# Wheeled gait trainer for rehabilitation wards

**Who needs it and why**
- Public hospitals and municipal rehabilitation centres have patients who can't yet stand alone. One therapist should be able to get such a patient upright and stepping.
- They buy by tender and compare stated figures. Wearing parts must be standard sizes with several suppliers.

**The product**
- A floor-standing frame on wheels. It raises a seated user to standing, then moves both legs in a walking pattern while the frame stands still.

**Users and loads**
- 40 to 120 kg, 150 to 195 cm tall, shoes up to 300 mm long.
- 1,200 N on the seat, on both foot supports together, and on both forearm supports together.
- A fall against the trunk support: 860 N inward at each side anchorage.

**Movement**
- Seat surface no higher than 500 mm for transfers; sitting to standing within 30 s.
- At least 12 strides a minute, 35° of hip swing and 30° of knee bend, with the knee straight under load.
- A control fault must not drive a joint beyond its walking range.
- A stop button halts all movement. The user can be lowered without power.
- No finger traps at moving parts.

**Place of use**
- Indoors, wiped with disinfectant.
- Passes a door of 900 mm clear width and parks within 1,250 mm of length.
- Target mass 80 kg. It must not tip when a user sits down.
- Four hours' use per charge, with no mains lead during training.

**Volume, cost, maker**
- 200 a year, middle price class. Cost counts once the requirements are met.
- Made by a tube and sheet-metal fabricator. The shop has no edge-brushing machine, and weld seams are dressed by hand.

The designer's answer:

## What the loads ask for

A 120 kg user is 1,200 N. All of it can rest on the seat, or briefly on one foot. The feet stand well inboard of any structure beside the legs, so every leg joint also sees sideways bending. At 200 machines a year I work with sawn and bent tube, laser-cut plate and turned pieces.

## Raising the user from below

An overhead hoist for a 195 cm user needs a beam above 2 m, and the therapist has to fit a harness. A seat that swings up behind the user needs neither.

The seat arm turns 90° about a pin at 537 mm height and drops below it, so the cushion's top lies at 442 mm. A beam from two front rails carries the pin between the user's knees. A rear crossbar could carry it too, but would close the side from which the user arrives. The price is that the user straddles the beam.

With the pad rearmost, the load acts 345 mm behind the pin: 1,200 × 0.345 = 414 N m. The actuator's lever is 85 mm there, so it pushes 4.9 kN, the highest value in the lift. With all 1,200 N at the cushion's rear edge, 500 mm behind the pin, it pushes 7.1 kN, too much for a 6 kN actuator. I buy a self-locking one for 8 kN. Its 115 mm stroke at 4 mm/s takes 29 s. At 7.1 kN it does 28 W of work, and I order it to draw at most 5 A there, which its fuse and plug carry.

The arm is 30 × 30 × 3 tube in S355. Below the actuator's lugs it sees 414 N m over 2,480 mm³, or 167 MPa, and 242 MPa with the load at the cushion's edge. For walking, the seat drops back to 75°, clear of the thighs.

## One motor for each leg

Motors at hip and knee would mean four drives, two of them on moving legs, and software would have to keep the joints in range. A motor directly on the hip must also hold the leg out in front. At full forward swing the middle of the foot is 0.3 m ahead of the hip, and 600 N there is 180 N m.

I use a crank that always turns one way. Its 32 mm throw rocks a 90.6 mm lever on the thigh: 2 × asin(32/90.6) = 41°. The same crank pin drives a long bar to the shank, which bends the knee by about 38° in swing. Geometry sets the range, and rubber-covered posts stand about 3.5° beyond it.

The motor gives 200 W at 3,000 rpm, or 0.64 N m. Through 200:1 at 60% efficiency that is 76 N m at 15 rpm, with 130 N m peak. I estimate 35 N m driving and 57 N m braking with 600 N on each foot, and 70 and 114 N m with everything on one. A spring-applied brake holds the crank.

## Bearings at hip and knee

The thigh hangs on its own 25 mm shaft, in two 6205 bearings 65 mm apart. The foot's middle lies 102.5 mm inboard of the inner bearing. With 1,200 N on it, the weight alone loads that bearing with 1,200 × 167.5/65 = 3.1 kN. At the shaft's shoulder, 1,200 × 175 mm gives 210 N m and 137 MPa. C45 takes this once, as it yields above 300 MPa. The shoulder's notch, fatigue and the links' pull at the rear end of the swing aren't in this sum and must be added.

At the knee, two plates clasp the shank. With the leg forward and at its longest, 1,200 N on one foot acts about 270 mm ahead of the knee: 324 N m. Two fitted bolts 21 mm apart pass this as 15.4 kN each, or 242 MPa in shear on 9 mm shanks. Grade 10.9 takes this once, as it yields in shear at about 520 MPa, but two million steps allow only about 100 MPa. Thicker bolts, set further apart, have to be worked out. Reamed holes leave them little play. The knee bar, on a lever of 54 mm, then pulls the crank with 6.0 kN, and the reducer's output bearings must carry that.

## Fitting the leg to the user

The thigh stays at 385 mm, because the knee bar's length is matched to it. The foot tube slides in the shank, 54 mm up and 36 mm down, in steps of 18 mm. A 6 mm index pin carries the weight: 1,200/28.3 = 42 MPa. A cam lever only takes out the rattle.

The calf cuff slides 100 mm in height and 34 mm sideways. It holds the leg 47 mm ahead of the knee's axis, so it will creep on the calf as the knee bends. To spare the skin, it needs a mount that follows the calf.

## A frame that does not tip

Each side is a 50 × 25 × 2 tube hoop welded to a base rail. A bent bow joins the sides in front, and the rear stays open.

Seated load acts at 445 mm behind the columns' middle. A castor turned forward touches the floor at 484 mm, so a user in the middle of the cushion doesn't tip the machine. At the cushion's rear edge the load tips with 1,200 × 0.116 = 139 N m, against about 380 N m from an 80 kg machine whose centre of mass lies near the columns. With the castors 100 mm further forward it would be 259 against 300 N m. They add no length, as the cushion reaches further back.

With the user at the cushion's rear edge, the rear castors carry up to 880 N each; they are rated for 100 kg, or 981 N. Sitting to one side loads one of them more, so I must choose a higher rating. Turned backward they carry about 820 N. Their legs are 45 × 20 × 2 tube: 820 N × 400 mm over 1,540 mm³ is 213 MPa where they enter the base rail. Two screw holes lie 12 mm further in, where the stress is higher, so I use S355; to be tested. Castor pedals lock wheel and swivel.

## Arms, pelvis and trunk

Padded forearm rests stand on the hip drives and rise 100 mm in steps of 20 mm. A belt runs through a closed slot under each rest, so its pull goes down the posts into an 8 mm S355 plate. In a fall with the rests at the top, I estimate 290 MPa for a 6 mm plate, which leaves little in reserve, and 290 × (6/8)² = 163 MPa for this one. The reducer's flange lies only 1.8 mm below it, so the plate is bevelled, welded to the drive plate from above and dressed flush. Inflatable pads narrow the 426 mm between the hip boxes.

## Power, leads and stopping

A 24 V, 25 Ah pack holds 600 Wh. At 110 W average that is 5.5 hours, and still 4.4 hours with a fifth of its capacity lost. A 20 Ah pack would fall just short of four hours once it had lost a tenth. Both hips at peak draw 37 A, under the 40 A fuse.

The stop button opens the relay that feeds all three drives, and the brakes close. A ring on the actuator lowers the seat by hand. No two kinds of round plug fit each other's sockets. Split grommets let a lead go in with its plug on.

## What the shop can make

Laser cutting leaves sharp edges, and there is no brushing machine. Most small plates are tumbled. Covers, console sheets and knee bars are to get a 0.3 mm chamfer on the router or mill, which isn't drawn yet. White parts are powder-coated after welding, with bearing seats and threads masked. Cushions have vinyl covers that wipe clean. Straps, cuffs, belt and inflatable pads are of coated fabric. The foam in cuffs and belt pads lies bare against the user, so it is closed-cell.

## Order of assembly and service

1. Join the side frames by the bow and front rails; add wheels, battery and console.
2. Build each hip drive on its plate and bolt it to the column from outside, through holes under the outer cover.
3. Hang the legs, then fit the seat.
4. Fit hip covers and rests, plug in the leads, close the columns and thread the belt.

A drive comes off by its four bolts once the outer cover, rest, hip cover and leg are removed.

## Check against the brief

- **Seat height and lift:** met, 442 mm and 29 s, if the actuator keeps at least 115/30 = 3.83 mm/s under load; its order must say so.
- **Seat load:** met by calculation in arm and actuator, even with all 1,200 N at the cushion's rear edge: 242 MPa in S355, and 7.1 of 8 kN. The actuator's fit, with its pins 283 mm apart when it is in, is to be checked before it is ordered. I estimate 80 to 160 MPa in the front rails with the user in the middle of the cushion. At its rear edge the load acts 857 mm behind them and not 702 mm, which makes that 98 to 195 MPa; to be tested.
- **Foot load:** the knee bolts hold one such load by calculation, but not two million. The hip shaft and the reducer's output bearings are to be tested with the links' pull. The foot tube's weld is the weak spot: an estimated 107 MPa at each step, against 112 MPa for two million steps, or 556 days of four hours. To be tested. Foot tube and shank need a deeper section, to be worked out.
- **Forearm load and belt pull:** to be tested. I estimate 163 MPa in the top plate.
- **Gait:** pace and angles met, 15 strides a minute, 41° at the hip and about 38° at the knee. A straight knee under load is missed at the start of each step: the knee is still bent about 25° at full forward swing, and straightens over the first third of the backward stroke.
- **Joint range under a fault:** met by geometry.
- **Stature:** missed at the tall end. The hip axis stands 815 to 905 mm above the foot plate; a 195 cm user's hip is near 1,030 mm. The thigh is not strapped, so such users can step, but out of line with the machine. For a 150 cm user the elbow pads are about 90 mm too high. The rests must go that much lower and still reach their present top; sleeves and belt slot are in the way, and the rear posts would reach down into the thigh's swing, so this has to be worked out.
- **Weight range:** 120 kg is the design load. The fit of a 40 kg user is to be tested.
- **Shoes:** I estimate 19 mm of floor clearance with a 320 mm shoe at the longest setting; to be tested.
- **Door:** met, 819 mm over the hand control's cord. Castor pedals turned fully outward make it 897 mm.
- **Length:** met, 1,091 mm parked and 1,108 mm as the seat swings.
- **Mass:** missed, about 94 kg estimated against 80 kg.
- **Running time:** met, 5.5 hours at 110 W without a mains lead, and 4.4 hours once the pack has lost a fifth of its capacity. The 110 W is an estimate, to be measured; above 120 W the pack must grow.
- **Stop:** met only while the relay opens. Welded contacts would keep the drives fed, so it needs a second relay in series.
- **Lowering without power:** not shown. The torque that turns the ring under 4.9 kN is to be settled with the actuator's maker; to be tested also with the legs stopped in mid-step.
- **Finger traps:** missed. The hip boxes are open below for the linkage, and a finger can reach the crank. Brushes keep out cloth and dust only. A stiff bellows must close each box round thigh and knee bar; its stroke has to be worked out. Behind each knee an 18 mm gap narrows to about 10 mm and needs a guard.
- **Tipping:** met by calculation; to be tested at the seat's edge.
- **Disinfectant:** coating, vinyl, coated fabric and closed-cell foam to be tested. The hook and loop on the foot straps needs washing, so wiping is missed there; buckles should replace it.
- **Spares:** met for bearings, bushes, wheels and fasteners, which are standard sizes; missed for cushion covers, cuffs and straps, which are made for this machine. For battery, gear motors and actuator, several suppliers are still to be found.
- **Cost:** not costed; parts and work are to be priced before release.

## Open points

None of these changes is in the model yet.
- **Release waits for:** bellows, knee guards and bolts, hip shaft, second relay, foot tube with shank, lower rests, cuff mounts, stronger castors, foot strap buckles, edge chamfers.
- **Buyer to settle first:** may the knee start a step bent, users over 195 × 905/1,030 = 171 cm step out of line, the mass pass 94 kg and sewn spares come by pattern?

design.py (build123d, millimetres) builds the pieces and their assembly, and ends with product, the parts list, where each made piece names the folder of its shop programs. Its other words: bodies: what moves as one, the first standing still; joins: how the copies of a body hold; joints: a tree, each at 0 in the pose drawn; stops: copies that meet at the end of a range; loops: pins that close a linkage; couples: gears, screws, belts and cables; rolls: how it runs on the floor; cables: drawn only; order: each copy with the way it comes from, and how far; show: about six seconds of the product at work; along: threaded on before the wire is fixed; slings: cloth or cord fast to two bodies; seat: steadied by a rider; carries: the load of its use; yearly: how many are made in a year; spec: the ratings, loads, sizes and flows of such a product; drives: what moves each axis; tools: tool points with their payload; unit: two parts of one bought reducer or screw. Part 1 of 5:

FILE: design.py
"""Wheeled gait trainer: a standing frame that lifts its user on a swinging seat and walks both legs by cranks.

x is forward, y the user's left, z up; the origin lies on the floor between the columns.
Pieces that lie in a side plane are drawn at their x and z, about y = 0, and serve both sides.
"""

import math
from functools import cache

from build123d import *


RIGHT, LEFT = SIDES = (-1, 1)
BOTH = (-1, 1)
X, Y, Z = Vector(1, 0, 0), Vector(0, 1, 0), Vector(0, 0, 1)
UP = (Align.CENTER, Align.CENTER, Align.MIN)
DOWN = (Align.CENTER, Align.CENTER, Align.MAX)


def sin(degrees):
    return math.sin(math.radians(degrees))


def cos(degrees):
    return math.cos(math.radians(degrees))


def tan(degrees):
    return math.tan(math.radians(degrees))


def polar(point, length, degrees):
    return (point[0] + length * cos(degrees), point[1] + length * sin(degrees))


def shifted(point, by):
    return (point[0] + by[0], point[1] + by[1])


# Threads and holes
PITCH = {3: 0.5, 4: 0.7, 5: 0.8, 6: 1, 8: 1.25, 10: 1.5, 12: 1.75}
CLEAR = {3: 3.4, 4: 4.5, 5: 5.5, 6: 6.6, 8: 9, 10: 11}
PLAY, WELDED_PLAY = 0.2, 0.6  # end play at a pivot: between machined faces, and where a weld places one
PIVOT_D, JOURNAL_D, BUSH_OD, BUSH_FLANGE_D, BUSH_FLANGE = 12, 11.95, 14, 20, 1  # flanged composite bushes 12 x 14
PRESS_D, PIN_HEAD_D, PIN_COUNTERSINK = 12.04, 13.8, 14.4  # a pin's end in a 12 H7 hole, and its sunk head
SPIGOT = 1.5  # a clamped journal stands this deep in a counterbore, which takes its shear
LEAD_IN = 0.5
EDGE_BREAK = 0.3  # on the cut edges that a hand meets; small pieces are tumbled, and tube ends, notches and weld seams are dressed by hand before coating
RIVET_NUT_HOLE, RIVET_NUT_HT = 7, 0.6  # M5 rivet nuts: their hole and head
COLUMN_NUT_HOLE, COLUMN_NUT_HT = 6, 0.5  # M4 rivet nuts under the covers
DOG_D, DOG_HOLE = 4, 4.2  # the point of a knob's stud, and the holes that it locks in
STRETCH = 0.97  # the bore of a rubber sleeve, as a share of what it sits on

# Tube sections: width, height, wall, corner radius
FRAME_TUBE = (50, 25, 2, 3)
INNER_TUBE = (45, 20, 2, 3)
RAIL_TUBE = (30, 30, 2.5, 4)
ARM_TUBE = (30, 30, 3, 4)
SLEEVE_TUBE = (35, 35, 2, 3)
CUFF_TUBE = (55, 30, 2, 3)
TUBE_W, TUBE_H, TUBE_WALL = FRAME_TUBE[:3]

# Base
FRAME_Y = 363  # middle of each side frame
FRAME_IN, FRAME_OUT = FRAME_Y - TUBE_W / 2, FRAME_Y + TUBE_W / 2
BASE_LOW = 105
BASE_Z, BASE_TOP = BASE_LOW + TUBE_H / 2, BASE_LOW + TUBE_H
BASE_REAR, BASE_FRONT = -140, 378
BOW_X, BOW_R, BOW_END = 468, 68, 320
BOW_PATH = [(BOW_END, -FRAME_Y), (BOW_X, -FRAME_Y), (BOW_X, FRAME_Y), (BOW_END, FRAME_Y)]
BOW_BOLTS = (342, 362)
LEG_REAR, LEG_FRONT = -540, -20  # its front end lies inside the base rail
LEG_Z = BASE_TOP - TUBE_WALL - INNER_TUBE[1] / 2  # drawn up against the rail's top wall; the rail is precision tube without a seam bead
LEG_NUT_HEAD = 9  # countersunk rivet nuts, which lie flush
LEG_SCREWS = [(-128, e * 11) for e in BOTH]
WHEEL_D, WHEEL_W, WHEEL_X = 75, 25, 343
WHEEL_Z = WHEEL_D / 2
FORK_W, FORK_L, FORK_T, FORK_LOW = 44, 60, 4, 20
CASTOR_X, CASTOR_H, CASTOR_TRAIL, CASTOR_STEM = -512, 103, 28, 15
CASTOR_BOSS_D = 22
CASTOR_BOSS_L = LEG_Z + INNER_TUBE[1] / 2 - INNER_TUBE[2] - CASTOR_H

# Columns
TILT = 25  # of the column's shoulder, the front handles and the console
COLUMN_X, COLUMN_TOP, HOOP_R = 115, 1100, 40
POST_X, HOOP_Z = COLUMN_X - TUBE_H / 2, COLUMN_TOP - TUBE_H / 2
RECESS_X = COLUMN_X - TUBE_H
SHOULDER = (POST_X, 1005)
CROWN = (POST_X - (HOOP_Z - SHOULDER[1]) * tan(TILT), HOOP_Z)
HOOP_PATH = [(POST_X, BASE_TOP), SHOULDER, CROWN, (-POST_X, HOOP_Z), (-POST_X, BASE_TOP)]
COVER_T, COVER_INSET = 1.5, 1
COVER_IN, COVER_OUT = FRAME_IN - COLUMN_NUT_HT, FRAME_OUT + COLUMN_NUT_HT  # where the covers lie on their nuts
COVER_SCREWS = [(e * POST_X, z) for e in BOTH for z in (148, 455, 758)] + [
    polar((-POST_X + HOOP_R, HOOP_Z - HOOP_R), HOOP_R, 140),
    polar((CROWN[0] - HOOP_R * tan((90 - TILT) / 2), HOOP_Z - HOOP_R), HOOP_R, 50),
]
INNER_COVER_TOP = 565
INNER_COVER_SCREWS = [(e * POST_X, z) for e in BOTH for z in (160, 548)]
COVER_CABLE_X, COVER_CABLE_Y, COVER_CABLE_D = 72, 16, 14
BATTERY_LEAD_D, SEAT_LEAD_D = 9, 6  # 2 x 4 mm2, and 2 x 1 + 3 x 0.25 mm2
CABLE_SLOT = 10  # from a split grommet's hole to the edge, so that a lead is laid in with its plugs on
COLUMN_SLEEVE = (12, 1.5)  # tube that keeps a bolt from crushing the column
SPARE_HOLES = (475, 718, 755)  # the top one takes a cable tie
BRACE_X, BRACE_KNEE, BRACE_RISE, BRACE_R = 235, 345, 35, 55
BRACE_PATH = [(BRACE_X, BASE_TOP), (BRACE_X, BRACE_KNEE), polar((BRACE_X, BRACE_KNEE), 158, 180 - BRACE_RISE)]
LOOP_D, LOOP_WALL, LOOP_R, LOOP_X, LOOP_Z = 22, 2, 38, -185, (900, 1036)
LOOP_PATH = [(-COLUMN_X, LOOP_Z[0]), (LOOP_X, LOOP_Z[0]), (LOOP_X, LOOP_Z[1]), (-COLUMN_X, LOOP_Z[1])]
LOOP_Y = FRAME_Y + 5
BATTERY, BATTERY_FUSE, BATTERY_LEAD = (178, 48, 312), (30, 13, 18), (COVER_CABLE_X, -COVER_IN - COVER_CABLE_Y)
LEDGE_W, LEDGE_T, LEDGE_PAD = 20, 4, 5  # holds the battery down
LEDGE_Z, LEDGE_Y = BASE_TOP + BATTERY[2] + LEDGE_PAD - 1.5, FRAME_Y + 8

# Front rails
RAIL_X, RAIL_R, RAIL_Z = 257, 55, (545, 657)
RAIL_FRONT, RAIL_BACK = RAIL_X + RAIL_TUBE[0] / 2, RAIL_X - RAIL_TUBE[0] / 2
RAIL_PLATE_T, RAIL_PLATE_W, RAIL_PLATE_Z = 4, 44, (500, 698)
RAIL_END = COLUMN_X + RAIL_PLATE_T
RAIL_PATH = [(RAIL_END, -FRAME_Y), (RAIL_X, -FRAME_Y), (RAIL_X, FRAME_Y), (RAIL_END, FRAME_Y)]
RAIL_BOLTS = (515, 601, 684)
BEAM_BOLT_Y, BEAM_BOLT_Z = 28, 7.5
BEAM_BOLTS = [(e * BEAM_BOLT_Y, z + f * BEAM_BOLT_Z) for z in RAIL_Z for e in BOTH for f in BOTH]

# Seat
SEAT_PIVOT = (-100, 537)
SEAT_SWING, SEAT_SLIDE, INDEX_PITCH = 90, 100, 20
WALK_SWING = 75  # the seat, set rearmost, lifts its user upright and then drops back to here, clear of the swinging thighs
BEAM_PLATE_T, BEAM_PLATE_W, BEAM_PLATE_Z = 5, 80, (510, 680)
BEAM_FRONT, BEAM_REAR = RAIL_BACK - BEAM_PLATE_T, SEAT_PIVOT[0] + 23
BEAM_HALF = SLEEVE_TUBE[0] / 2
STRUT_Z, STRUT_SLOPE = 654, 23
LUG_T, LUG_R = 5, 18
SEAT_BOSS_D, SEAT_BOSS_L = 22, 2 * (BEAM_HALF - BUSH_FLANGE - WELDED_PLAY)
ARM_Z, ARM_R, ARM_END = 382, 55, -495
ARM_HALF = ARM_TUBE[0] / 2
ARM_PATH = [shifted(SEAT_PIVOT, (0, 16)), (SEAT_PIVOT[0], ARM_Z), (ARM_END, ARM_Z)]
ROD_ARM = (34, -82)  # from the pivot to the rod's pin
ROD_PIN, ACTUATOR_PIN, ACTUATOR_PIN_D = shifted(SEAT_PIVOT, ROD_ARM), (215, 485), 10
ACTUATOR_L = math.dist(ROD_PIN, ACTUATOR_PIN)
ACTUATOR_STROKE, WALK_STROKE = [math.dist(polar(polar(SEAT_PIVOT, ROD_ARM[0], -swing), ROD_ARM[1], 90 - swing), ACTUATOR_PIN) - ACTUATOR_L for swing in (SEAT_SWING, WALK_SWING)]
SEAT_X, SEAT_KNOB_X, SEAT_SLEEVE_L = -445, -412, 100
SEAT_SLEEVE_Z = ARM_Z + ARM_HALF + SLEEVE_TUBE[2] - BEAM_HALF  # it lies on the arm
SEAT_PLATE = (220, 130, 3)
SEAT_PLATE_Z = SEAT_SLEEVE_Z + BEAM_HALF
SEAT_SCREWS = [(e * 92, f * 46) for e in BOTH for f in BOTH]
SEAT_PAD, SEAT_PAD_R = (310, 225, 40), 32
BOARD_T, VINYL_T, PAD_EDGE_R = 9, 1, 11  # cushions: plywood, vinyl, rounding of the top edges
TEE_NUT_D = 7.7
KNOB_BOSS_D, KNOB_BOSS_L = 12, 8

# Legs
HIP, THIGH_L = (-115, 1000), 385
KNEE = shifted(HIP, (0, -THIGH_L))
LEG_X = HIP[0]
HIP_RANGE, KNEE_RANGE = (-15.5, 27), (-1, 39)  # what the crank gives; at full swing the cuff's knob stays over 25 off the lower rail
THIGH_Y, SHANK_Y = 269, 267
THIGH_IN, SHANK_IN = THIGH_Y - TUBE_W / 2, SHANK_Y - TUBE_W / 2
LINK_T, KNEE_SHIM_T = 8, 4
KNEE_BOSS_D, KNEE_BOSS_L = 28, TUBE_W + KNEE_SHIM_T - 2 * (BUSH_FLANGE + PLAY)
KNEE_IN, KNEE_OUT = SHANK_IN - LINK_T, SHANK_IN + TUBE_W + KNEE_SHIM_T + LINK_T
KNEE_BOLTS, KNEE_PLATE_LOW = (582, 561), 550
FITTED_D, FITTED_L, FITTED_THREAD = 9, 80, 13.5  # short-threaded DIN 610 M8 bolts in reamed holes pass the knee's moment without play
SHANK_PLUG = (20, 45.6, 48)  # welded into the shank's top, it bears these bolts and their preload
BAR_PIN, BAR_W = shifted(KNEE, (55, 15)), 25
SHANK_TOP, SOLE_Z = KNEE[1] - 18, 128
SHANK_RANGE, SHANK_PITCH = (-54, 36), 18  # at its longest the plate clears the floor by 35, and a 320 shoe, with the heel strap let out, by 19
FOOT_TUBE, FOOT_TUBE_L = (45, 20, 4, 5), 230
FOOT_BEAD = 8  # the weld on the foot bracket runs out this far up the tube
FOOT_TUBE_BACK = (TUBE_H - 2 * TUBE_WALL - FOOT_TUBE[1]) / 2  # clamped against the shank's rear wall
SHANK_LOW = SOLE_Z - SHANK_RANGE[0] + FOOT_BEAD + 1  # the outer tube ends above the foot bracket and its weld, so that the shank can be shortened too
SHANK_HOLES = [235 - SHANK_PITCH * k for k in range(3)]  # the lever's and the plunger's, and two that show the foot tube's
PLUNGER_D, PLUNGER_TRAVEL, PLUNGER_HOLE, PLUNGER_BOSS_D, PLUNGER_BOSS_L = 6, 6, 6.2, 16, 10
CLAMP_STRIP = (5, 34, 64)  # the foot lever's nut; standing on the foot bracket, it has its thread at the slot's lower end
CLAMP_SLOT, CLAMP_NOSE, CLAMP_SPACER = 6.6, 10.5, (10, 6.4, 28)  # the cuff's clamp presses on the shank's rear wall through a spacer
FOOT_Y, FOOT_W, FOOT_T, FOOT_HEEL, FOOT_TOE = 134, 112, 3, -135, 142
FOOT_WALL = [(-86, 0), (-86, 77), (-64, 77), (-18, 22), (16, 22), (28, 42), (95, 42), (95, 0)]
FOOT_SCREWS = [(-78, -28), (-78, 28), (-5, 0)]
BRACKET_T, BRACKET_X = 12, (-134, -48)
BRACKET_PRONG, BRACKET_HALF = 18, 36  # two prongs reach on under the heel's screws and the middle of the foot
HEEL_STRAP_X, HEEL_STRAP_Z, HEEL_STRAP_BACK = -77, 43, -106  # its slots, and its bow, which lets out to -125
TOE_STRAP_X, TOE_STRAP_Z, TOE_STRAP_TOP = 62, 33, 54  # it lets out to an instep 100 high
STRAP_W, STRAP_T, STRAP_SLOT, STRAP_TAIL, STRAP_GAP = 50, 3, 4, 24, 0.5  # padded webbing
CUFF_Z, CUFF_RANGE = 515, (-95, 5)
CUFF_SLEEVE_L, CUFF_SLEEVE_X = 56, LEG_X + (CUFF_TUBE[1] - 2 * CUFF_TUBE[2] - TUBE_H) / 2  # clamped against the shank's back
CUFF_X, CUFF_Y, CUFF_R, CUFF_FLAT, CUFF_H, CUFF_T = -68, 119, 62, 28, 146, 12
CUFF_SIDE_RANGE = (0, 34)  # its slot ends where the cuff still passes the seat's actuator and pins
CUFF_PLATE_T, CUFF_PLATE_H, CUFF_PLATE_WRAP = 2, 100, 45
CUFF_RIVET_TURN, CUFF_RIVET_Z, CUFF_WASHER = 20, 38, (12, 4.3, 1)
CUFF_RIVETS = [Plane((*polar((0, e * CUFF_FLAT / 2), CUFF_R, e * CUFF_RIVET_TURN), f * CUFF_RIVET_Z), z_dir=(cos(CUFF_RIVET_TURN), e * sin(CUFF_RIVET_TURN), 0)) for e in BOTH for f in BOTH]
CUFF_ARM_T, CUFF_ARM_H, CUFF_ARM_TIP, CUFF_ARM_R = 6, 50, 62, 14
CUFF_ARM_X = CUFF_X + CUFF_R + CUFF_PLATE_T + KNOB_BOSS_L + CUFF_ARM_T / 2
CUFF_ARM_Y = SHANK_Y - CUFF_TUBE[0] / 2 - CUFF_ARM_T / 2
WEBBING_T, CLOTH_T = 1.5, 2
CUFF_STRAP_WRAP, CUFF_TAIL_WRAP = 155, 127  # where the strap leaves the pad, and where its 100 long tails come back onto it; they let it out to a calf of 480
CUFF_PLATE_TIP = polar((0, 0), CUFF_R + CUFF_PLATE_T, CUFF_PLATE_WRAP)
CUFF_STRAP_X = CUFF_R + CUFF_PLATE_TIP[0] - math.sqrt(CUFF_R**2 - CUFF_PLATE_TIP[1] ** 2)  # its inner face, drawn over the plate's tips
BUCKLE_BAR, BUCKLE_SHIFT, BUCKLE_RISE = 34, 12, 8  # its two bars from their middle, its joint from there, and their top

# Hip drives
BOX_X, BOX_IN, BOX_Z, BOX_T, BOX_R, BOX_SEAM = (-188, 114), 213, (888, 1075), 1.2, 5, 0.5
GROMMET_Y, GROMMET_Z, GROMMET_HOLE = 316, 925, 25
DRIVE_T, TOP_T = 8, 8
DRIVE_Y = FRAME_IN - DRIVE_T
DRIVE_X, DRIVE_Z = (BOX_X[0] + 3, BOX_X[1] - 2), (BOX_Z[0] + 2, BOX_Z[1] - BOX_T)
DRIVE_BOLTS = [(-POST_X, 915), (-POST_X, 1045), (POST_X, 936), polar(SHOULDER, 45, 90 + TILT)]
BOX_SCREWS, BOX_TAB_W = [(-162, 966), (-162, 1006)], 22
BEARING_ID, BEARING_OD, BEARING_W = 25, 52, 15  # 6205-2RS
HUB_D, HUB_L, HUB_BORE, HUB_SEAT = 60, 80, 47, BEARING_OD - 0.02  # N7, as the outer rings turn
HUB_IN, HUB_OUT = THIGH_Y - HUB_L / 2, THIGH_Y + HUB_L / 2
SHAFT_FLANGE_D, SHAFT_FLANGE_T, SHAFT_SHOULDER_D, SHAFT_PCD, SHAFT_PILOT = 65, 8, 31, 48, (20, 5)
SHAFT_SEAT, SHAFT_TAP = BEARING_ID - 0.01, 19  # g6: the inner rings slide on, and the M8 in its end clamps them
SHAFT_SCREWS = [polar(HIP, SHAFT_PCD / 2, 45 + 90 * k) for k in range(4)]
BEARING_SPACER, SPACER_COLLAR_D, END_WASHER = (32, 26), 45, (32, 4)
CRANK, CRANK_R, CRANK_ANGLE, CRANK_T = (-9, 1010), 32, 181.5, 25
CRANK_PIN, LEVER_PIN = polar(CRANK, CRANK_R, CRANK_ANGLE), shifted(HIP, (72, -55))
COUPLER_L, BAR_L = math.dist(CRANK_PIN, LEVER_PIN), math.dist(CRANK_PIN, BAR_PIN)
COUPLER_Y = THIGH_IN + BUSH_FLANGE + WELDED_PLAY  # inner faces, from the inside out
BAR_Y = COUPLER_Y + LINK_T + BUSH_FLANGE + PLAY
CRANK_Y = BAR_Y + LINK_T + BUSH_FLANGE + PLAY
CRANK_HUB_R, CRANK_EYE_R, OUTPUT_D = 21, 12, 25
CRANK_TAIL, CRANK_SLIT, PINCH_X = 30, 2, -21  # the slit hub holds 145 N m by friction, and the key clocks it
KEY_W, KEY_H, KEY_L, KEY_CHAMFER, KEYWAY_TO = 8, 7, 20, 0.3, OUTPUT_D / 2 + 3.3  # DIN 6885 A
KEY_SEAT = Plane((OUTPUT_D / 2 - 4, 0, CRANK_T / 2), x_dir=Z, z_dir=X)  # the floor of the shaft's keyway
CLIP_GROOVE_D, CLIP_GROOVE_W, CLIP_LAND = 11.5, 1.1, 2  # DIN 471 12 x 1
GEAR_W, GEAR_D, GEAR_CENTRES, GEAR_RATIO, GEAR_BOSS = 40, 96, 50, 200, 24
GEAR_Y = 348  # the motor hangs in the column's recess, 47 from the knee bar and 27 from the thigh
WORM_CASE_D, WORM_CASE_TOP, FIRST_STAGE = 40, 30, (55, 22)
GEAR_FLANGE_R, GEAR_FLANGE_T, GEAR_LUGS = 54, 8, [(-19, -62), (-43, 44), (57, 44), (85, -20)]
GEAR_SCREWS = [shifted(CRANK, lug) for lug in GEAR_LUGS]
MOTOR_X, MOTOR_D, MOTOR_Z, MOTOR_CAP = CRANK[0] + GEAR_CENTRES, 76, (787, 948), 42
STOP_D, STOP_WALL, STOP_RUBBER_D, STOP_L, STOP_REACH, STOP_MARGIN = 16, 3.5, 22, 52, 72, 3
STOPS = [polar(polar(HIP, STOP_REACH, swing + e * STOP_MARGIN - 90), e * (TUBE_H + STOP_RUBBER_D) / 2, swing + e * STOP_MARGIN) for e, swing in zip(BOTH, HIP_RANGE)]
HOME_SWITCH = (-72, 908)
DRIVE_CABLE, DRIVE_WINDOW = (-26, 918), (38, 26)  # it passes the sensor lead's plug
TOP_WINDOWS, TOP_WINDOW = (-120, -50, 20), (38, 66)
ENCODER_SCREWS, ENCODER_D, ENCODER_H = [(e * 24, 0) for e in BOTH], 36, 13

# Forearm rests and trunk belt
REST_Y, REST_POSTS, REST_SLIDE = 273, (-160, 61), 100
REST_BASE_T, REST_BASE_X, REST_BASE_W = 5, (-182, 84), 84
REST_SCREWS = [(x, e * 20) for x in (-85, -15) for e in BOTH]
SLEEVE_D, SLEEVE_WALL, SLEEVE_Z, SLEEVE_HOLE = 28, 3, (1023, 1173), 29  # it reaches on down into the hip box
POST_D, POST_WALL, POST_TOP = 21.3, 2, 1204
POST_LOW = 958  # 115 stay in the sleeve at the highest setting
POST_TICKS, TICK_W, TICK_DEEP = [SLEEVE_Z[1] - z for z in range(0, REST_SLIDE + 1, INDEX_PITCH)], 1.5, 0.6  # one stands at the sleeve's rim when the knob finds a hole
REST_KNOB_Z, REST_STOP_Z = 1158, 1164
REST_PLATE_T, REST_PLATE_W = 4, 104
REST_PAD_X, REST_PAD_W, REST_PAD_H, REST_PAD_STEP, REST_PAD_R = (-205, 80), 112, (40, 66), (-78, -42), 18
REST_PAD_Z = POST_TOP + REST_PLATE_T
REST_PAD_SCREWS = [(x, e * 34) for x in (-135, 35) for e in BOTH]
GRIP_X, GRIP_L, GRIP_D, GRIP_TUBE_D, GRIP_WALL = 102, 130, 32, 25, 1.5
HOOK_X, HOOK_W, HOOK_T, HOOK_LOW = -96, 10, 6, 1118  # the bar that the belt goes round
HOOK_SLOT, HOOK_BACK = (6, STRAP_W + 4), 12
HOOK_Y = REST_Y - REST_PLATE_W / 2 + HOOK_T / 2 + 2
BELT_Z, BELT_FLAT, BELT_SPLAY, BELT_R, BELT_TAIL = 1156, 55, 11, 60, 160
BELT_TURN = (HOOK_W / 2 + WEBBING_T, HOOK_Y + HOOK_T / 2)  # its inner face, where it goes round a hook
BELT_X = BELT_TURN[0] + (BELT_TURN[1] - BELT_FLAT) * tan(BELT_SPLAY)  # the pads' outer faces from the hooks
TRUNK_T, TRUNK_HALF, TRUNK_Z, TRUNK_LOOP, TRUNK_LOOP_W = 12, 175, (1025, 1260), 92, 38
AIR_PAD, AIR_PAD_X, AIR_PAD_Z, AIR_PAD_LEAN, AIR_PAD_OUT, AIR_PAD_DOME = (228, 156), -48, 993, 13, 27, 20
HOSE_D, HOSE_X, BULB = 7, 80, (20, 140, 690)  # the hose from the pad's middle, and the bulb's top
BLADDER = (178, 106, 25)

# Front handles
HANDLE_D, HANDLE_WALL, HANDLE_REACH, HANDLE_IN, HANDLE_R = 22, 2, 230, 160, 55
HANDLE_PATH = [(0, 0), (HANDLE_REACH, 0), (HANDLE_REACH, HANDLE_IN)]
HANDLE_BARE, HANDLE_GRIP_D, FLANGE, FLANGE_T, FLANGE_HOLE = 172, 29, 50, 4, 16.5
HANDLE_ROOT = polar(polar(SHOULDER, 45, 90 + TILT), TUBE_H / 2, TILT)
FLANGE_SCREWS = [(e * FLANGE_HOLE, f * FLANGE_HOLE) for e in BOTH for f in BOTH]

# Console, in its own plane: x up the slope, z from its underside
CHEEK_X, CHEEK_LOW, CHEEK_T, CHEEK_R, CHEEK_BOLTS = 155, 842, 1.5, 36, (905, 966)
CHEEK_TOP, CHEEK_BLEND = 1024, 14
SPACER_D, SPACER_WALL, SPACER_L = 14, 2, CHEEK_X - CHEEK_T - COLUMN_X
CONSOLE_FOOT = (CHEEK_X, 992)
CONSOLE = Plane((CONSOLE_FOOT[0], 0, CONSOLE_FOOT[1]), x_dir=(cos(TILT), 0, sin(TILT)), z_dir=(-sin(TILT), 0, cos(TILT)))
CONSOLE_X, CONSOLE_H, CONSOLE_R, CONSOLE_T = (-20, 180), 50, 80, 1.5
PANEL_GAP, TAB = 0.5, (18, 18, 4)
PANEL_SCREWS = [(x, y) for x in (CONSOLE_X[0] + CONSOLE_T + TAB[0] / 2, CONSOLE_X[1] - CONSOLE_T - TAB[0] / 2) for y in (-300, -100, 100, 300)]
SCREEN_AT, SCREEN, SCREEN_BODY = (85, 0), (110, 178, 2), (98, 166, 16)
STOP_BUTTON_AT = (135, -245)
POWER_SOCKETS, SIGNAL_SOCKETS, SEAT_SOCKET = [(74, s * 303) for s in SIDES], [(118, s * 303) for s in SIDES], (32, 303)
BATTERY_SOCKET, PENDANT_SOCKET, ROCKER_AT, CHARGE_AT = (86, -166), (86, 166), (20, -348), (20, 348)
# Shell and pins of each kind of connector: no plug fits another kind's socket
BATTERY_POLES, POWER_POLES, SIGNAL_POLES, SEAT_POLES, PENDANT_POLES = (23, 2), (20, 4), (16, 7), (16, 5), (16, 4)
PCB, PCB_R, PCB_AT, PCB_LIFT = (90, 130, 1.6), 3, (85, 0), 10
# Leads with unlike supply pins end in unlike plugs, which do not mate: JST VH for the supply, PH for the sensors and the relay, XH for the rest
PCB_PLUGS = {"supply": (-5, -50), "right bridge": (-21, -58), "left bridge": (-21, 58), "seat bridge": (-38, 42), "right sensors": (24, -58), "left sensors": (24, 58),
             "screen": (38, -20), "pendant": (0, 58), "stop": (7, -58), "relay": (-38, -44), "seat position": (-38, 22)}
PCB_HOLES = [(e * 40, f * 60) for e in BOTH for f in BOTH]
BRIDGES, BRIDGE, BRIDGE_SCREW = [(35, -225), (35, 225), (35, 120)], (55, 55, 24), 21  # right hip, left hip, seat
RELAY_AT, FUSE_AT, FUSE_W, MODULE_SCREW = (35, -120), (135, -120), 44, 21
PENDANT, PENDANT_AT = (52, 20, 140), (128, COVER_OUT + COVER_T + 11, 972)
CORD_TOP = Vector(PENDANT_AT) - 24 * Z
CORD_D, CORD_LEAD, COIL_END, COIL_D, COIL_PITCH = 4.5, 258, Vector(160, 404, 345), 21, 7.5
CORD_WAY = (COIL_END - CORD_TOP).normalized()


# ---------------------------------------------------------------- modelling helpers


def tube_face(section):
    """A rectangular tube's cross-section, its width along x."""
    w, h, wall, r = section
    with BuildSketch() as face:
        RectangleRounded(w, h, r)
        RectangleRounded(w - 2 * wall, h - 2 * wall, r - wall, mode=Mode.SUBTRACT)
    return face.sketch


def ring_face(d, bore):
    with BuildSketch() as face:
        Circle(d / 2)
        Circle(bore / 2, mode=Mode.SUBTRACT)
    return face.sketch


def outline(points, radii=0):
    """A polygon with rounded corners: one radius for all, or one for each."""
    radii = radii if isinstance(radii, (list, tuple)) else [radii] * len(points)
    with BuildSketch() as face:
        Polygon(*points, align=None)
        for point, radius in zip(points, radii):
            if radius:
                fillet(face.vertices().sort_by_distance(point)[0], radius)
    return face.sketch


def offset_path(points, by):
    """The polyline moved to its left."""
    corners = [Vector(p) for p in points]
    lefts = [Z.cross(b - a).normalized() for a, b in zip(corners, corners[1:])]
    mitres = [(a + b) / (1 + a.dot(b)) for a, b in zip(lefts[:1] + lefts, lefts + lefts[-1:])]
    return [tuple(p + m * by)[:2] for p, m in zip(corners, mitres)]


def band(points, thickness, radii):
    """The section of a bent strip about its middle line, with the inside radius of each bend."""
    radii = radii if isinstance(radii, (list, tuple)) else [radii] * (len(points) - 2)
    lefts = [(Vector(b) - Vector(a)).cross(Vector(c) - Vector(b)).Z > 0 for a, b, c in zip(points, points[1:], points[2:])]
    near = [0, *(r + thickness * (not left) for r, left in zip(radii, lefts)), 0]
    far = [0, *(r + thickness * left for r, left in zip(radii, lefts)), 0]
    return outline(offset_path(points, thickness / 2) + offset_path(points, -thickness / 2)[::-1], near + far[::-1])


def link_face(a, ra, b, rb):
    """Two round ends and the tangents between them."""
    way = math.degrees(math.atan2(b[1] - a[1], b[0] - a[0]))
    spread = math.degrees(math.acos((ra - rb) / math.dist(a, b)))
    with BuildSketch() as face:
        with BuildLine():
            ThreePointArc(polar(a, ra, way + spread), polar(a, ra, way + 180), polar(a, ra, way - spread))
            Line(polar(a, ra, way - spread), polar(b, rb, way - spread))
            ThreePointArc(polar(b, rb, way - spread), polar(b, rb, way), polar(b, rb, way + spread))
            Line(polar(b, rb, way + spread), polar(a, ra, way + spread))
        make_face()
    return face.sketch


def bent_tube(section, points, radius, plane):
    """A section swept along a path in a plane; its x stands square to that plane."""
    with BuildPart() as tube:
        with BuildLine(plane) as path:
            FilletPolyline(*points, radius=radius)
        start, second = (plane.from_local_coords(p) for p in points[:2])
        sweep(Plane(start, x_dir=plane.z_dir, z_dir=second - start) * section, path.line)
    return tube.part


def turned(points):
    """A profile of (diameter, z) revolved about z."""
    with BuildPart() as part:
        with BuildSketch(Plane.XZ):
            Polygon(*[(d / 2, z) for d, z in points], align=None)
        revolve(axis=Axis.Z)
    return part.part


def holes(d, mouths, along, depth):
    """Cuts round holes into the part being built."""
    with Locations(*[Plane(mouth, z_dir=along).location for mouth in mouths]):
        Cylinder(d / 2, depth, align=UP, mode=Mode.SUBTRACT)


def slot(a, b, width, along, depth):
    """Cuts a round-ended slot from a to b into the part being built."""
    a, b = Vector(a), Vector(b)
    extrude(Plane((a + b) / 2, x_dir=b - a, z_dir=along) * slot_face((b - a).length, width), depth, mode=Mode.SUBTRACT)


def slot_face(length, width):
    with BuildSketch() as face:
        SlotCenterToCenter(length, width)
    return face.sketch


def round_holes(d, centres):
    """Cuts round holes into the sketch being drawn."""
    with Locations(*centres):
        Circle(d / 2, mode=Mode.SUBTRACT)


def at_y(y, points):
    return [(x, y, z) for x, z in points]


def side_plane(y=0):
    """x forward and z up at this y; extrusions go toward -y."""
    return Plane.XZ.offset(-y)


# ---------------------------------------------------------------- base and columns


@cache
def make_base_rail():
    with BuildPart() as rail:
        extrude(Plane.YZ.offset(BASE_REAR) * tube_face(FRAME_TUBE), BASE_FRONT - BASE_REAR)
        holes(8.5, [(x, -TUBE_W / 2, 0) for x in BOW_BOLTS], Y, TUBE_W)
        holes(CLEAR[5], [(x, y, TUBE_H / 2) for x, y in LEG_SCREWS], -Z, TUBE_WALL)
    return rail.part


@cache
def make_base_bow():
    w, h, wall, r = INNER_TUBE
    with BuildPart() as bow:
        add(bent_tube(tube_face((h, w, wall, r)), BOW_PATH, BOW_R, Plane.XY))
        for s in SIDES:
            holes(8.5, [(x, s * (FRAME_Y + w / 2), 0) for x in BOW_BOLTS], -s * Y, w)
    return bow.part


@cache
def make_rear_leg():
    with BuildPart() as leg:
        extrude(Plane.YZ.offset(LEG_REAR) * tube_face(INNER_TUBE), LEG_FRONT - LEG_REAR)
        holes(CASTOR_BOSS_D, [(CASTOR_X, 0, -INNER_TUBE[1] / 2)], Z, INNER_TUBE[2])
        with Locations(*[(x, y, INNER_TUBE[1] / 2) for x, y in LEG_SCREWS]):
            CounterSinkHole(RIVET_NUT_HOLE / 2, LEG_NUT_HEAD / 2, INNER_TUBE[2], counter_sink_angle=90)
    return leg.part


@cache
def make_castor_boss():
    """Takes an M12 castor stem."""
    d = CASTOR_BOSS_D - 0.2
    return turned([(12, 0), (d - 1, 0), (d, LEAD_IN), (d, CASTOR_BOSS_L - LEAD_IN), (d - 1, CASTOR_BOSS_L), (12, CASTOR_BOSS_L)])


def lug(corners, radii, pin, bore, t=LUG_T):
    with BuildPart() as plate:
        with BuildSketch(Plane.XZ):
            add(outline(corners, radii))
            round_holes(bore, [pin])
        extrude(amount=t / 2, both=True)
    return plate.part


@cache
def make_wheel_cheek():
    half = FORK_L / 2
    corners = [(-half, BASE_LOW), (-half, 58), (-18, FORK_LOW), (18, FORK_LOW), (half, 58), (half, BASE_LOW)]
    return lug(corners, [0, 40, 10, 10, 40, 0], (0, WHEEL_Z), 8.5, FORK_T)


def column_hoop(s):
    with BuildPart() as hoop:
        add(bent_tube(tube_face(FRAME_TUBE), HOOP_PATH, HOOP_R, Plane.XZ))
        out, wall = s * TUBE_W / 2, TUBE_WALL + 1
        holes(COLUMN_NUT_HOLE, at_y(out, COVER_SCREWS), -s * Y, wall)
        holes(COLUMN_NUT_HOLE, at_y(-out, INNER_COVER_SCREWS), s * Y, wall)
        holes(CLEAR[8], at_y(-out, DRIVE_BOLTS), s * Y, wall)
        holes(CLEAR[8], at_y(-out, [p for p in SHAFT_SCREWS if p[0] > HIP[0]]), s * Y, wall)  # room for the tips of the hip shaft's screws
        holes(15, at_y(out, DRIVE_BOLTS), -s * Y, wall)  # for the key, under the outer cover
        holes(CLEAR[8], [(COLUMN_X, 0, z) for z in RAIL_BOLTS + CHEEK_BOLTS + SPARE_HOLES], -X, TUBE_H)
        holes(COLUMN_SLEEVE[0] + PLAY, [(RECESS_X, 0, z) for z in RAIL_BOLTS + CHEEK_BOLTS], X, wall)
        seat = handle_seat(0)
        holes(RIVET_NUT_HOLE, [seat.from_local_coords(p) for p in FLANGE_SCREWS], -seat.z_dir, wall)
    return hoop.part


@cache
def make_right_column():
    return column_hoop(RIGHT)


@cache
def make_left_column():
    return column_hoop(LEFT)


@cache
def make_column_sleeve():
    d, wall = COLUMN_SLEEVE
    with BuildPart() as sleeve:
        extrude(ring_face(d, d - 2 * wall), TUBE_H - TUBE_WALL)
    return sleeve.part


@cache
def make_brace():
    with BuildPart() as brace:
        add(bent_tube(tube_face(FRAME_TUBE), BRACE_PATH, BRACE_R, Plane.XZ))
        split(bisect_by=Plane.YZ.offset(COLUMN_X))
    return brace.part


@cache
def make_loop_handle():
    return bent_tube(ring_face(LOOP_D, LOOP_D - 2 * LOOP_WALL), LOOP_PATH, LOOP_R, Plane.XZ)


@cache
def make_battery_ledge():
    with BuildPart() as ledge:
        Box(2 * RECESS_X, LEDGE_W, LEDGE_T, align=UP)
    return ledge.part


@cache
def make_battery_pad():
    with BuildPart() as pad:
        Box(120, LEDGE_W, LEDGE_PAD, align=DOWN)
    return pad.part


@cache
def make_outer_cover():
    out = TUBE_H / 2 - COVER_INSET
    corners = offset_path(HOOP_PATH, -out)
    corners[0], corners[-1] = shifted(corners[0], (0, COVER_INSET)), shifted(corners[-1], (0, COVER_INSET))
    with BuildPart() as cover:
        with BuildSketch(Plane.XZ):
            add(outline(corners, [2, *[HOOP_R + out] * 3, 2]))
            round_holes(CLEAR[4], COVER_SCREWS)
        extrude(amount=COVER_T / 2, both=True)
    return cover.part


@cache
def make_inner_cover():
    """Shuts the foot of a column; its top folds into the recess, toward +y."""
    half, low, top, t = COLUMN_X - 2, BASE_TOP + COVER_INSET, INNER_COVER_TOP, COVER_T
    with BuildPart() as cover:
        extrude(Plane.YZ * band([(-t / 2, low), (-t / 2, top), (TUBE_W - 2, top)], t, 1.5), RECESS_X - 1, both=True)
        with BuildSketch(side_plane()):
            add(outline([(-half, low), (half, low), (half, top - 5), (-half, top - 5)], 2))
        extrude(amount=t)
        holes(CLEAR[4], at_y(0, INNER_COVER_SCREWS), -Y, t)
        for x in (-COVER_CABLE_X, COVER_CABLE_X):
            holes(COVER_CABLE_D, [(x, COVER_CABLE_Y, top + t)], -Z, 2 * t)
            slot((x, COVER_CABLE_Y, top + t), (x, TUBE_W, top + t), CABLE_SLOT, -Z, 2 * t)
    return cover.part


@cache
def make_front_rail():
    with BuildPart() as rail:
        add(bent_tube(tube_face(RAIL_TUBE), RAIL_PATH, RAIL_R, Plane.XY))
        holes(CLEAR[6], [(RAIL_FRONT, e * BEAM_BOLT_Y, f * BEAM_BOLT_Z) for e in BOTH for f in BOTH], -X, RAIL_TUBE[0])
    return rail.part


@cache
def make_rail_plate():
    (low, top), half = RAIL_PLATE_Z, RAIL_PLATE_W / 2
    with BuildPart() as plate:
        with BuildSketch(Plane.YZ):
            add(outline([(-half, low), (half, low), (half, top), (-half, top)], 5))
            round_holes(CLEAR[8], [(0, z) for z in RAIL_BOLTS])
        extrude(amount=RAIL_PLATE_T)
    return plate.part


@cache
def make_centre_post():
    with BuildPart() as post:
        extrude(tube_face(RAIL_TUBE), RAIL_Z[1] - RAIL_Z[0] - RAIL_TUBE[1])
    return post.part


# ---------------------------------------------------------------- seat


@cache
def make_beam_plate():
    (low, top), half = BEAM_PLATE_Z, BEAM_PLATE_W / 2
    with BuildPart() as plate:
        with BuildSketch(Plane.YZ):
            add(outline([(-half, low), (half, low), (half, top), (-half, top)], 6))
            round_holes(CLEAR[6], BEAM_BOLTS)
        extrude(amount=BEAM_PLATE_T)
    return plate.part


@cache
def make_seat_beam():
    with BuildPart() as beam:
        extrude(Plane.YZ.offset(BEAM_REAR) * tube_face(SLEEVE_TUBE), BEAM_FRONT - BEAM_REAR)
    return beam.part


STRUT_L = (STRUT_Z - SEAT_PIVOT[1] - BEAM_HALF) / sin(STRUT_SLOPE)  # along its middle
STRUT_TIP = 30  # its thin end is cut off square, this far past the middle's end


@cache
def make_beam_strut():
    """Along x, from the beam up to the beam plate."""
    with BuildPart() as strut:
        extrude(Plane.YZ.offset(-STRUT_TIP) * tube_face(RAIL_TUBE), STRUT_L + 2 * STRUT_TIP)
        split(bisect_by=Plane((0, 0, 0), z_dir=(sin(STRUT_SLOPE), 0, cos(STRUT_SLOPE))))
        split(bisect_by=Plane((STRUT_L, 0, 0), z_dir=(-cos(STRUT_SLOPE), 0, sin(STRUT_SLOPE))))
    return strut.part


@cache
def make_pivot_lug():
    x, z = SEAT_PIVOT
    return lug([(x - LUG_R, z - LUG_R), (x, z - LUG_R), (x + 65, z - 11), (x + 65, z + 11), (x, z + LUG_R), (x - LUG_R, z + LUG_R)], [16, 0, 3, 3, 0, 16], SEAT_PIVOT, PIVOT_D)


@cache
def make_actuator_lug():
    (x, z), top = ACTUATOR_PIN, SEAT_PIVOT[1] - BEAM_HALF
    return lug([(x - 22, top), (x - 14, z - 14), (x + 14, z - 14), (x + 16, top)], [0, 13, 13, 0], ACTUATOR_PIN, ACTUATOR_PIN_D)


@cache
def make_arm_lug():
    (x, z), back = ROD_PIN, SEAT_PIVOT[0] - 8
    return lug([(back, z - 28), (x + 14, z - 13), (x + 14, z + 13), (back, z + 28)], [3, 13, 13, 3], ROD_PIN, ACTUATOR_PIN_D)


@cache
def make_seat_arm():
    with BuildPart() as arm:
        add(bent_tube(tube_face(ARM_TUBE), ARM_PATH, ARM_R, Plane.XZ))
        holes(SEAT_BOSS_D, at_y(-ARM_HALF, [SEAT_PIVOT]), Y, 2 * ARM_HALF)
        slot((SEAT_KNOB_X, 0, ARM_Z - ARM_HALF), (SEAT_KNOB_X + SEAT_SLIDE, 0, ARM_Z - ARM_HALF), CLAMP_SLOT, Z, ARM_TUBE[2])
        holes(DOG_HOLE, [(SEAT_KNOB_X + x, 0, ARM_Z + ARM_HALF) for x in range(0, SEAT_SLIDE + 1, INDEX_PITCH)], -Z, ARM_TUBE[2])
    return arm.part


def pivot_boss(d, length):
    """A welded eye for two flanged bushes."""
    end, c = length / 2, LEAD_IN
    return turned([(BUSH_OD, c - end), (BUSH_OD + 2 * c, -end), (d - 2 * c, -end), (d, c - end), (d, end - c), (d - 2 * c, end), (BUSH_OD + 2 * c, end), (BUSH_OD, end - c)])


@cache
def make_seat_boss():
    return pivot_boss(SEAT_BOSS_D - PLAY, SEAT_BOSS_L)


ACTUATOR_JOURNAL_D, PIN_TAP = ACTUATOR_PIN_D - 0.05, 12  # M6 in each end of the seat's pins
SEAT_PIN_END, ACTUATOR_PIN_END = BEAM_HALF + LUG_T + 0.1, ARM_HALF + LUG_T + 0.1


def tapped_pin(d, end):
    c = LEAD_IN
    with BuildPart() as pin:
        add(turned([(0, -end), (d - 2 * c, -end), (d, c - end), (d, end - c), (d - 2 * c, end), (0, end)]))
        for e in BOTH:
            holes(6, [(0, 0, e * end)], -e * Z, PIN_TAP)
        holes(6 - PITCH[6], [(0, 0, end)], -Z, 2 * end)
    return pin.part


@cache
def make_seat_pin():
    return tapped_pin(JOURNAL_D, SEAT_PIN_END)


@cache
def make_actuator_pin():
    return tapped_pin(ACTUATOR_JOURNAL_D, ACTUATOR_PIN_END)


@cache
def make_seat_sleeve():
    with BuildPart() as sleeve:
        extrude(Plane.YZ * tube_face(SLEEVE_TUBE), SEAT_SLEEVE_L / 2, both=True)
        holes(7, [(SEAT_KNOB_X - SEAT_X, 0, -BEAM_HALF)], Z, SLEEVE_TUBE[2])
        holes(DOG_HOLE, [(SEAT_KNOB_X - SEAT_X, 0, BEAM_HALF)], -Z, SLEEVE_TUBE[2])  # carries the knob's point
    return sleeve.part


def tapped_boss(thread, d, length):
    return turned([(thread, 0), (d, 0), (d, length - LEAD_IN), (d - 2 * LEAD_IN, length), (thread, length)])


@cache
def make_knob_boss():
    """Welded on, and tapped M6 for a knob."""
    return tapped_boss(6, KNOB_BOSS_D, KNOB_BOSS_L)


@cache
def make_seat_plate():
    with BuildPart() as plate:
        with BuildSketch():
            RectangleRounded(*SEAT_PLATE[:2], 14)
            round_holes(CLEAR[6], SEAT_SCREWS)
        extrude(amount=SEAT_PLATE[2])
    return plate.part


@cache
def seat_shape(inset):
    """The seat cushion, this far under its skin."""
    with BuildPart() as pad:
        with BuildSketch():
            RectangleRounded(SEAT_PAD[0] - 2 * inset, SEAT_PAD[1] - 2 * inset, SEAT_PAD_R - inset)
        extrude(amount=SEAT_PAD[2] - inset)
        fillet(pad.edges().group_by(Axis.Z)[-1], PAD_EDGE_R - inset)
    return pad.part


@cache
def rest_shape(inset):
    """A forearm cushion, this far under its skin: high in front, low under the elbow."""
    (rear, front), (low, high) = REST_PAD_X, REST_PAD_H
    top = offset_path([(rear, 0), (rear, low), (REST_PAD_STEP[0], low), (REST_PAD_STEP[1], high), (front, high), (front, 0)], -inset)
    with BuildPart() as pad:
        extrude(Plane.XZ * outline(top, [0, 0, 30 + inset, 30 - inset, 0, 0]), REST_PAD_W / 2 - inset, both=True)
        fillet(pad.edges().filter_by(Axis.Z), REST_PAD_R - inset)
        sides = [f for f in pad.faces() if abs(f.normal_at().Z) < 1e-6]
        fillet([e for e in pad.edges() if e.bounding_box().min.Z > 1 and sum(e in f.edges() for f in sides) == 1], PAD_EDGE_R - inset)
    return pad.part


def cushion_board(shape, screws):
    with BuildPart() as board:
        extrude(shape(VINYL_T).faces().sort_by(Axis.Z)[0], BOARD_T, dir=Z)
        holes(TEE_NUT_D, screws, Z, BOARD_T)
    return board.part


def cushion_foam(shape):
    with BuildPart() as foam:
        add(shape(VINYL_T))
        split(bisect_by=Plane.XY.offset(BOARD_T))
    return foam.part


def cushion_cover(shape):
    with BuildPart() as cover:
        add(shape(0))
        add(shape(VINYL_T), mode=Mode.SUBTRACT)
    return cover.part


@cache
def make_seat_board():
    return cushion_board(seat_shape, SEAT_SCREWS)


@cache
def make_seat_foam():
    return cushion_foam(seat_shape)


@cache
def make_seat_cover():
    return cushion_cover(seat_shape)


# ---------------------------------------------------------------- hip drives


@cache
def make_drive_plate():
    """The reducer reaches through it, centred by its wheel's housing."""
    (rear, front), (low, top) = DRIVE_X, DRIVE_Z
    with BuildPart() as plate:
        with BuildSketch(Plane.XZ):
            add(outline([(rear, low), (front, low), (front, top), (rear, top)], 4))
            round_holes(GEAR_D + 0.3, [CRANK])
            for width, end in ((MOTOR_D, MOTOR_Z[1] + FIRST_STAGE[1]), (WORM_CASE_D, CRANK[1] + WORM_CASE_TOP)):
                with Locations((MOTOR_X, low)):
                    RectangleRounded(width + 2, 2 * (end + 2 - low), 2, mode=Mode.SUBTRACT)
            round_holes(8, DRIVE_BOLTS + SHAFT_SCREWS + STOPS + GEAR_SCREWS)
            round_holes(CLEAR[4], BOX_SCREWS)
            round_holes(12, [HOME_SWITCH])
            round_holes(SHAFT_PILOT[0], [HIP])
            with Locations(DRIVE_CABLE):
                RectangleRounded(*DRIVE_WINDOW, 10, mode=Mode.SUBTRACT)
        extrude(amount=DRIVE_T / 2, both=True)
    return plate.part

@cache
def make_top_plate():
    """About the rest's middle line, about which its holes are even."""
    rear, front, half = BOX_X[0] + BOX_T + BOX_R, BOX_X[1] - BOX_T - BOX_R, BOX_IN + BOX_T + BOX_R + 1 - REST_Y
    with BuildPart() as plate:
        with BuildSketch():
            add(outline([(rear, half), (front, half), (front, DRIVE_Y - REST_Y), (rear, DRIVE_Y - REST_Y)], [5, 5, 0, 0]))
            round_holes(SLEEVE_HOLE, [(x, 0) for x in REST_POSTS])
            round_holes(6, REST_SCREWS)
            with Locations(*[(x, 0) for x in TOP_WINDOWS]):
                RectangleRounded(*TOP_WINDOW, 10, mode=Mode.SUBTRACT)
        extrude(amount=TOP_T / 2, both=True)
    return plate.part


@cache
def make_hip_shaft():
    """z from the drive plate inward; its journals take 6205 bearings."""
    shoulder, end, (pilot, deep), c = DRIVE_Y - HUB_OUT, DRIVE_Y - HUB_IN - 0.5, SHAFT_PILOT, LEAD_IN
    with BuildPart() as shaft:
        add(turned([(0, -deep), (pilot - 1.1, -deep), (pilot - 0.1, c - deep), (pilot - 0.1, 0), (SHAFT_FLANGE_D, 0), (SHAFT_FLANGE_D, SHAFT_FLANGE_T - c), (SHAFT_FLANGE_D - 1, SHAFT_FLANGE_T),
                    (SHAFT_SHOULDER_D, SHAFT_FLANGE_T), (SHAFT_SHOULDER_D, shoulder), (SHAFT_SEAT, shoulder), (SHAFT_SEAT, end - 1), (SHAFT_SEAT - 2, end), (0, end)]))
        holes(CLEAR[8], [(x - HIP[0], z - HIP[1], SHAFT_FLANGE_T) for x, z in SHAFT_SCREWS], -Z, SHAFT_FLANGE_T)
        holes(8, [(0, 0, end)], -Z, SHAFT_TAP)
        holes(6.8, [(0, 0, end)], -Z, SHAFT_TAP + 4)
    return shaft.part


@cache
def make_hip_hub():
    end, seat, c = HUB_L / 2, HUB_L / 2 - BEARING_W, LEAD_IN
    half = [(HUB_D, end - c), (HUB_D - 2 * c, end), (HUB_SEAT + 2 * c, end), (HUB_SEAT, end - c), (HUB_SEAT, seat), (HUB_BORE, seat)]
    return turned(half + [(d, -z) for d, z in half[::-1]])


@cache
def make_bearing_spacer():
    """Its collar keeps it near the hub's middle until the shaft goes in."""
    (d, bore), end = BEARING_SPACER, HUB_L / 2 - BEARING_W
    half = [(bore, end), (d, end), (d, 1.5), (SPACER_COLLAR_D - 1, 1.5), (SPACER_COLLAR_D, 1)]
    return turned(half + [(d, -z) for d, z in half[::-1]])


@cache
def make_end_washer():
    with BuildPart() as washer:
        extrude(ring_face(END_WASHER[0], CLEAR[8]), END_WASHER[1])
    return washer.part


@cache
def make_stop_post():
    with BuildPart() as post:
        extrude(ring_face(STOP_D, STOP_D - 2 * STOP_WALL), STOP_L)
    return post.part


def crank_face():
    with BuildSketch() as face:
        add(link_face((0, 0), CRANK_HUB_R, (CRANK_R, 0), CRANK_EYE_R))
        add(outline([(-CRANK_TAIL, -CRANK_HUB_R), (0, -CRANK_HUB_R), (0, CRANK_HUB_R), (-CRANK_TAIL, CRANK_HUB_R)], [2, 0, 0, 2]))
    return face.sketch


@cache
def make_crank():
    """Its pin and keyway lie at +x and its slit behind; z from its outer face inward."""
    pinch = (PINCH_X, CRANK_HUB_R, CRANK_T / 2)
    with BuildPart() as crank:
        with BuildSketch():
            add(crank_face())
            round_holes(OUTPUT_D, [(0, 0)])
            Rectangle(KEYWAY_TO, KEY_W, align=(Align.MIN, Align.CENTER), mode=Mode.SUBTRACT)
            Rectangle(CRANK_TAIL, CRANK_SLIT, align=(Align.MAX, Align.CENTER), mode=Mode.SUBTRACT)
        extrude(amount=CRANK_T)
        with Locations(Plane((CRANK_R, 0, 0), z_dir=-Z)):
            CounterSinkHole(PIVOT_D / 2, PIN_COUNTERSINK / 2, counter_sink_angle=90)
        holes(CLEAR[8], [pinch], -Y, CRANK_HUB_R)
        holes(8, [pinch], -Y, 2 * CRANK_HUB_R)
    return crank.part


CRANK_JOURNAL, LEVER_JOURNAL = CRANK_Y - COUPLER_Y + PLAY, SPIGOT + BUSH_FLANGE + LINK_T + 2 * WELDED_PLAY
PIN_BORE, PIN_COLLAR = 8.2, 2
COUPLER_PIN_Y = COUPLER_Y + SPIGOT - LEVER_JOURNAL - PIN_COLLAR


@cache
def make_crank_pin():
    """Pressed in below z = 0, up to its head, with a journal and a circlip groove above."""
    groove, end = CRANK_JOURNAL + CLIP_GROOVE_W, CRANK_JOURNAL + CLIP_GROOVE_W + CLIP_LAND
    head = [(0, -CRANK_T), (PIN_HEAD_D, -CRANK_T), *[(d, (PIN_COUNTERSINK - d) / 2 - CRANK_T) for d in (PIN_HEAD_D, PRESS_D)]]
    return turned(head + [(PRESS_D, 0), (JOURNAL_D, 0), (JOURNAL_D, CRANK_JOURNAL), (CLIP_GROOVE_D, CRANK_JOURNAL), (CLIP_GROOVE_D, groove), (JOURNAL_D, groove),
                          (JOURNAL_D, end - LEAD_IN), (JOURNAL_D - 1, end), (0, end)])


def clamped_journal(bore, d, collar, length):
    """A hollow journal that stands on its collar."""
    c = 0.3
    return turned([(bore, 0), (d - 2 * c, 0), (d, c), (d, collar), (JOURNAL_D, collar), (JOURNAL_D, length - c), (JOURNAL_D - 2 * c, length), (bore, length)])


@cache
def make_coupler_pin():
    """It goes through the thigh's lever, and a screw clamps it into the coupler."""
    return clamped_journal(PIN_BORE, BUSH_FLANGE_D, PIN_COLLAR, PIN_COLLAR + LEVER_JOURNAL)


def flat_link(length, eyes):
    with BuildPart() as link:
        with BuildSketch():
            add(link_face((0, 0), BAR_W / 2, (length, 0), BAR_W / 2))
            round_holes(BUSH_OD, [(x, 0) for x in eyes])
        extrude(amount=LINK_T)
    return link.part


@cache
def make_coupler():
    with BuildPart() as coupler:
        add(flat_link(COUPLER_L, [0]))
        with Locations(Plane((COUPLER_L, 0, 0), z_dir=-Z)):
            CounterBoreHole(8 / 2, PIVOT_D / 2, SPIGOT)
    return coupler.part
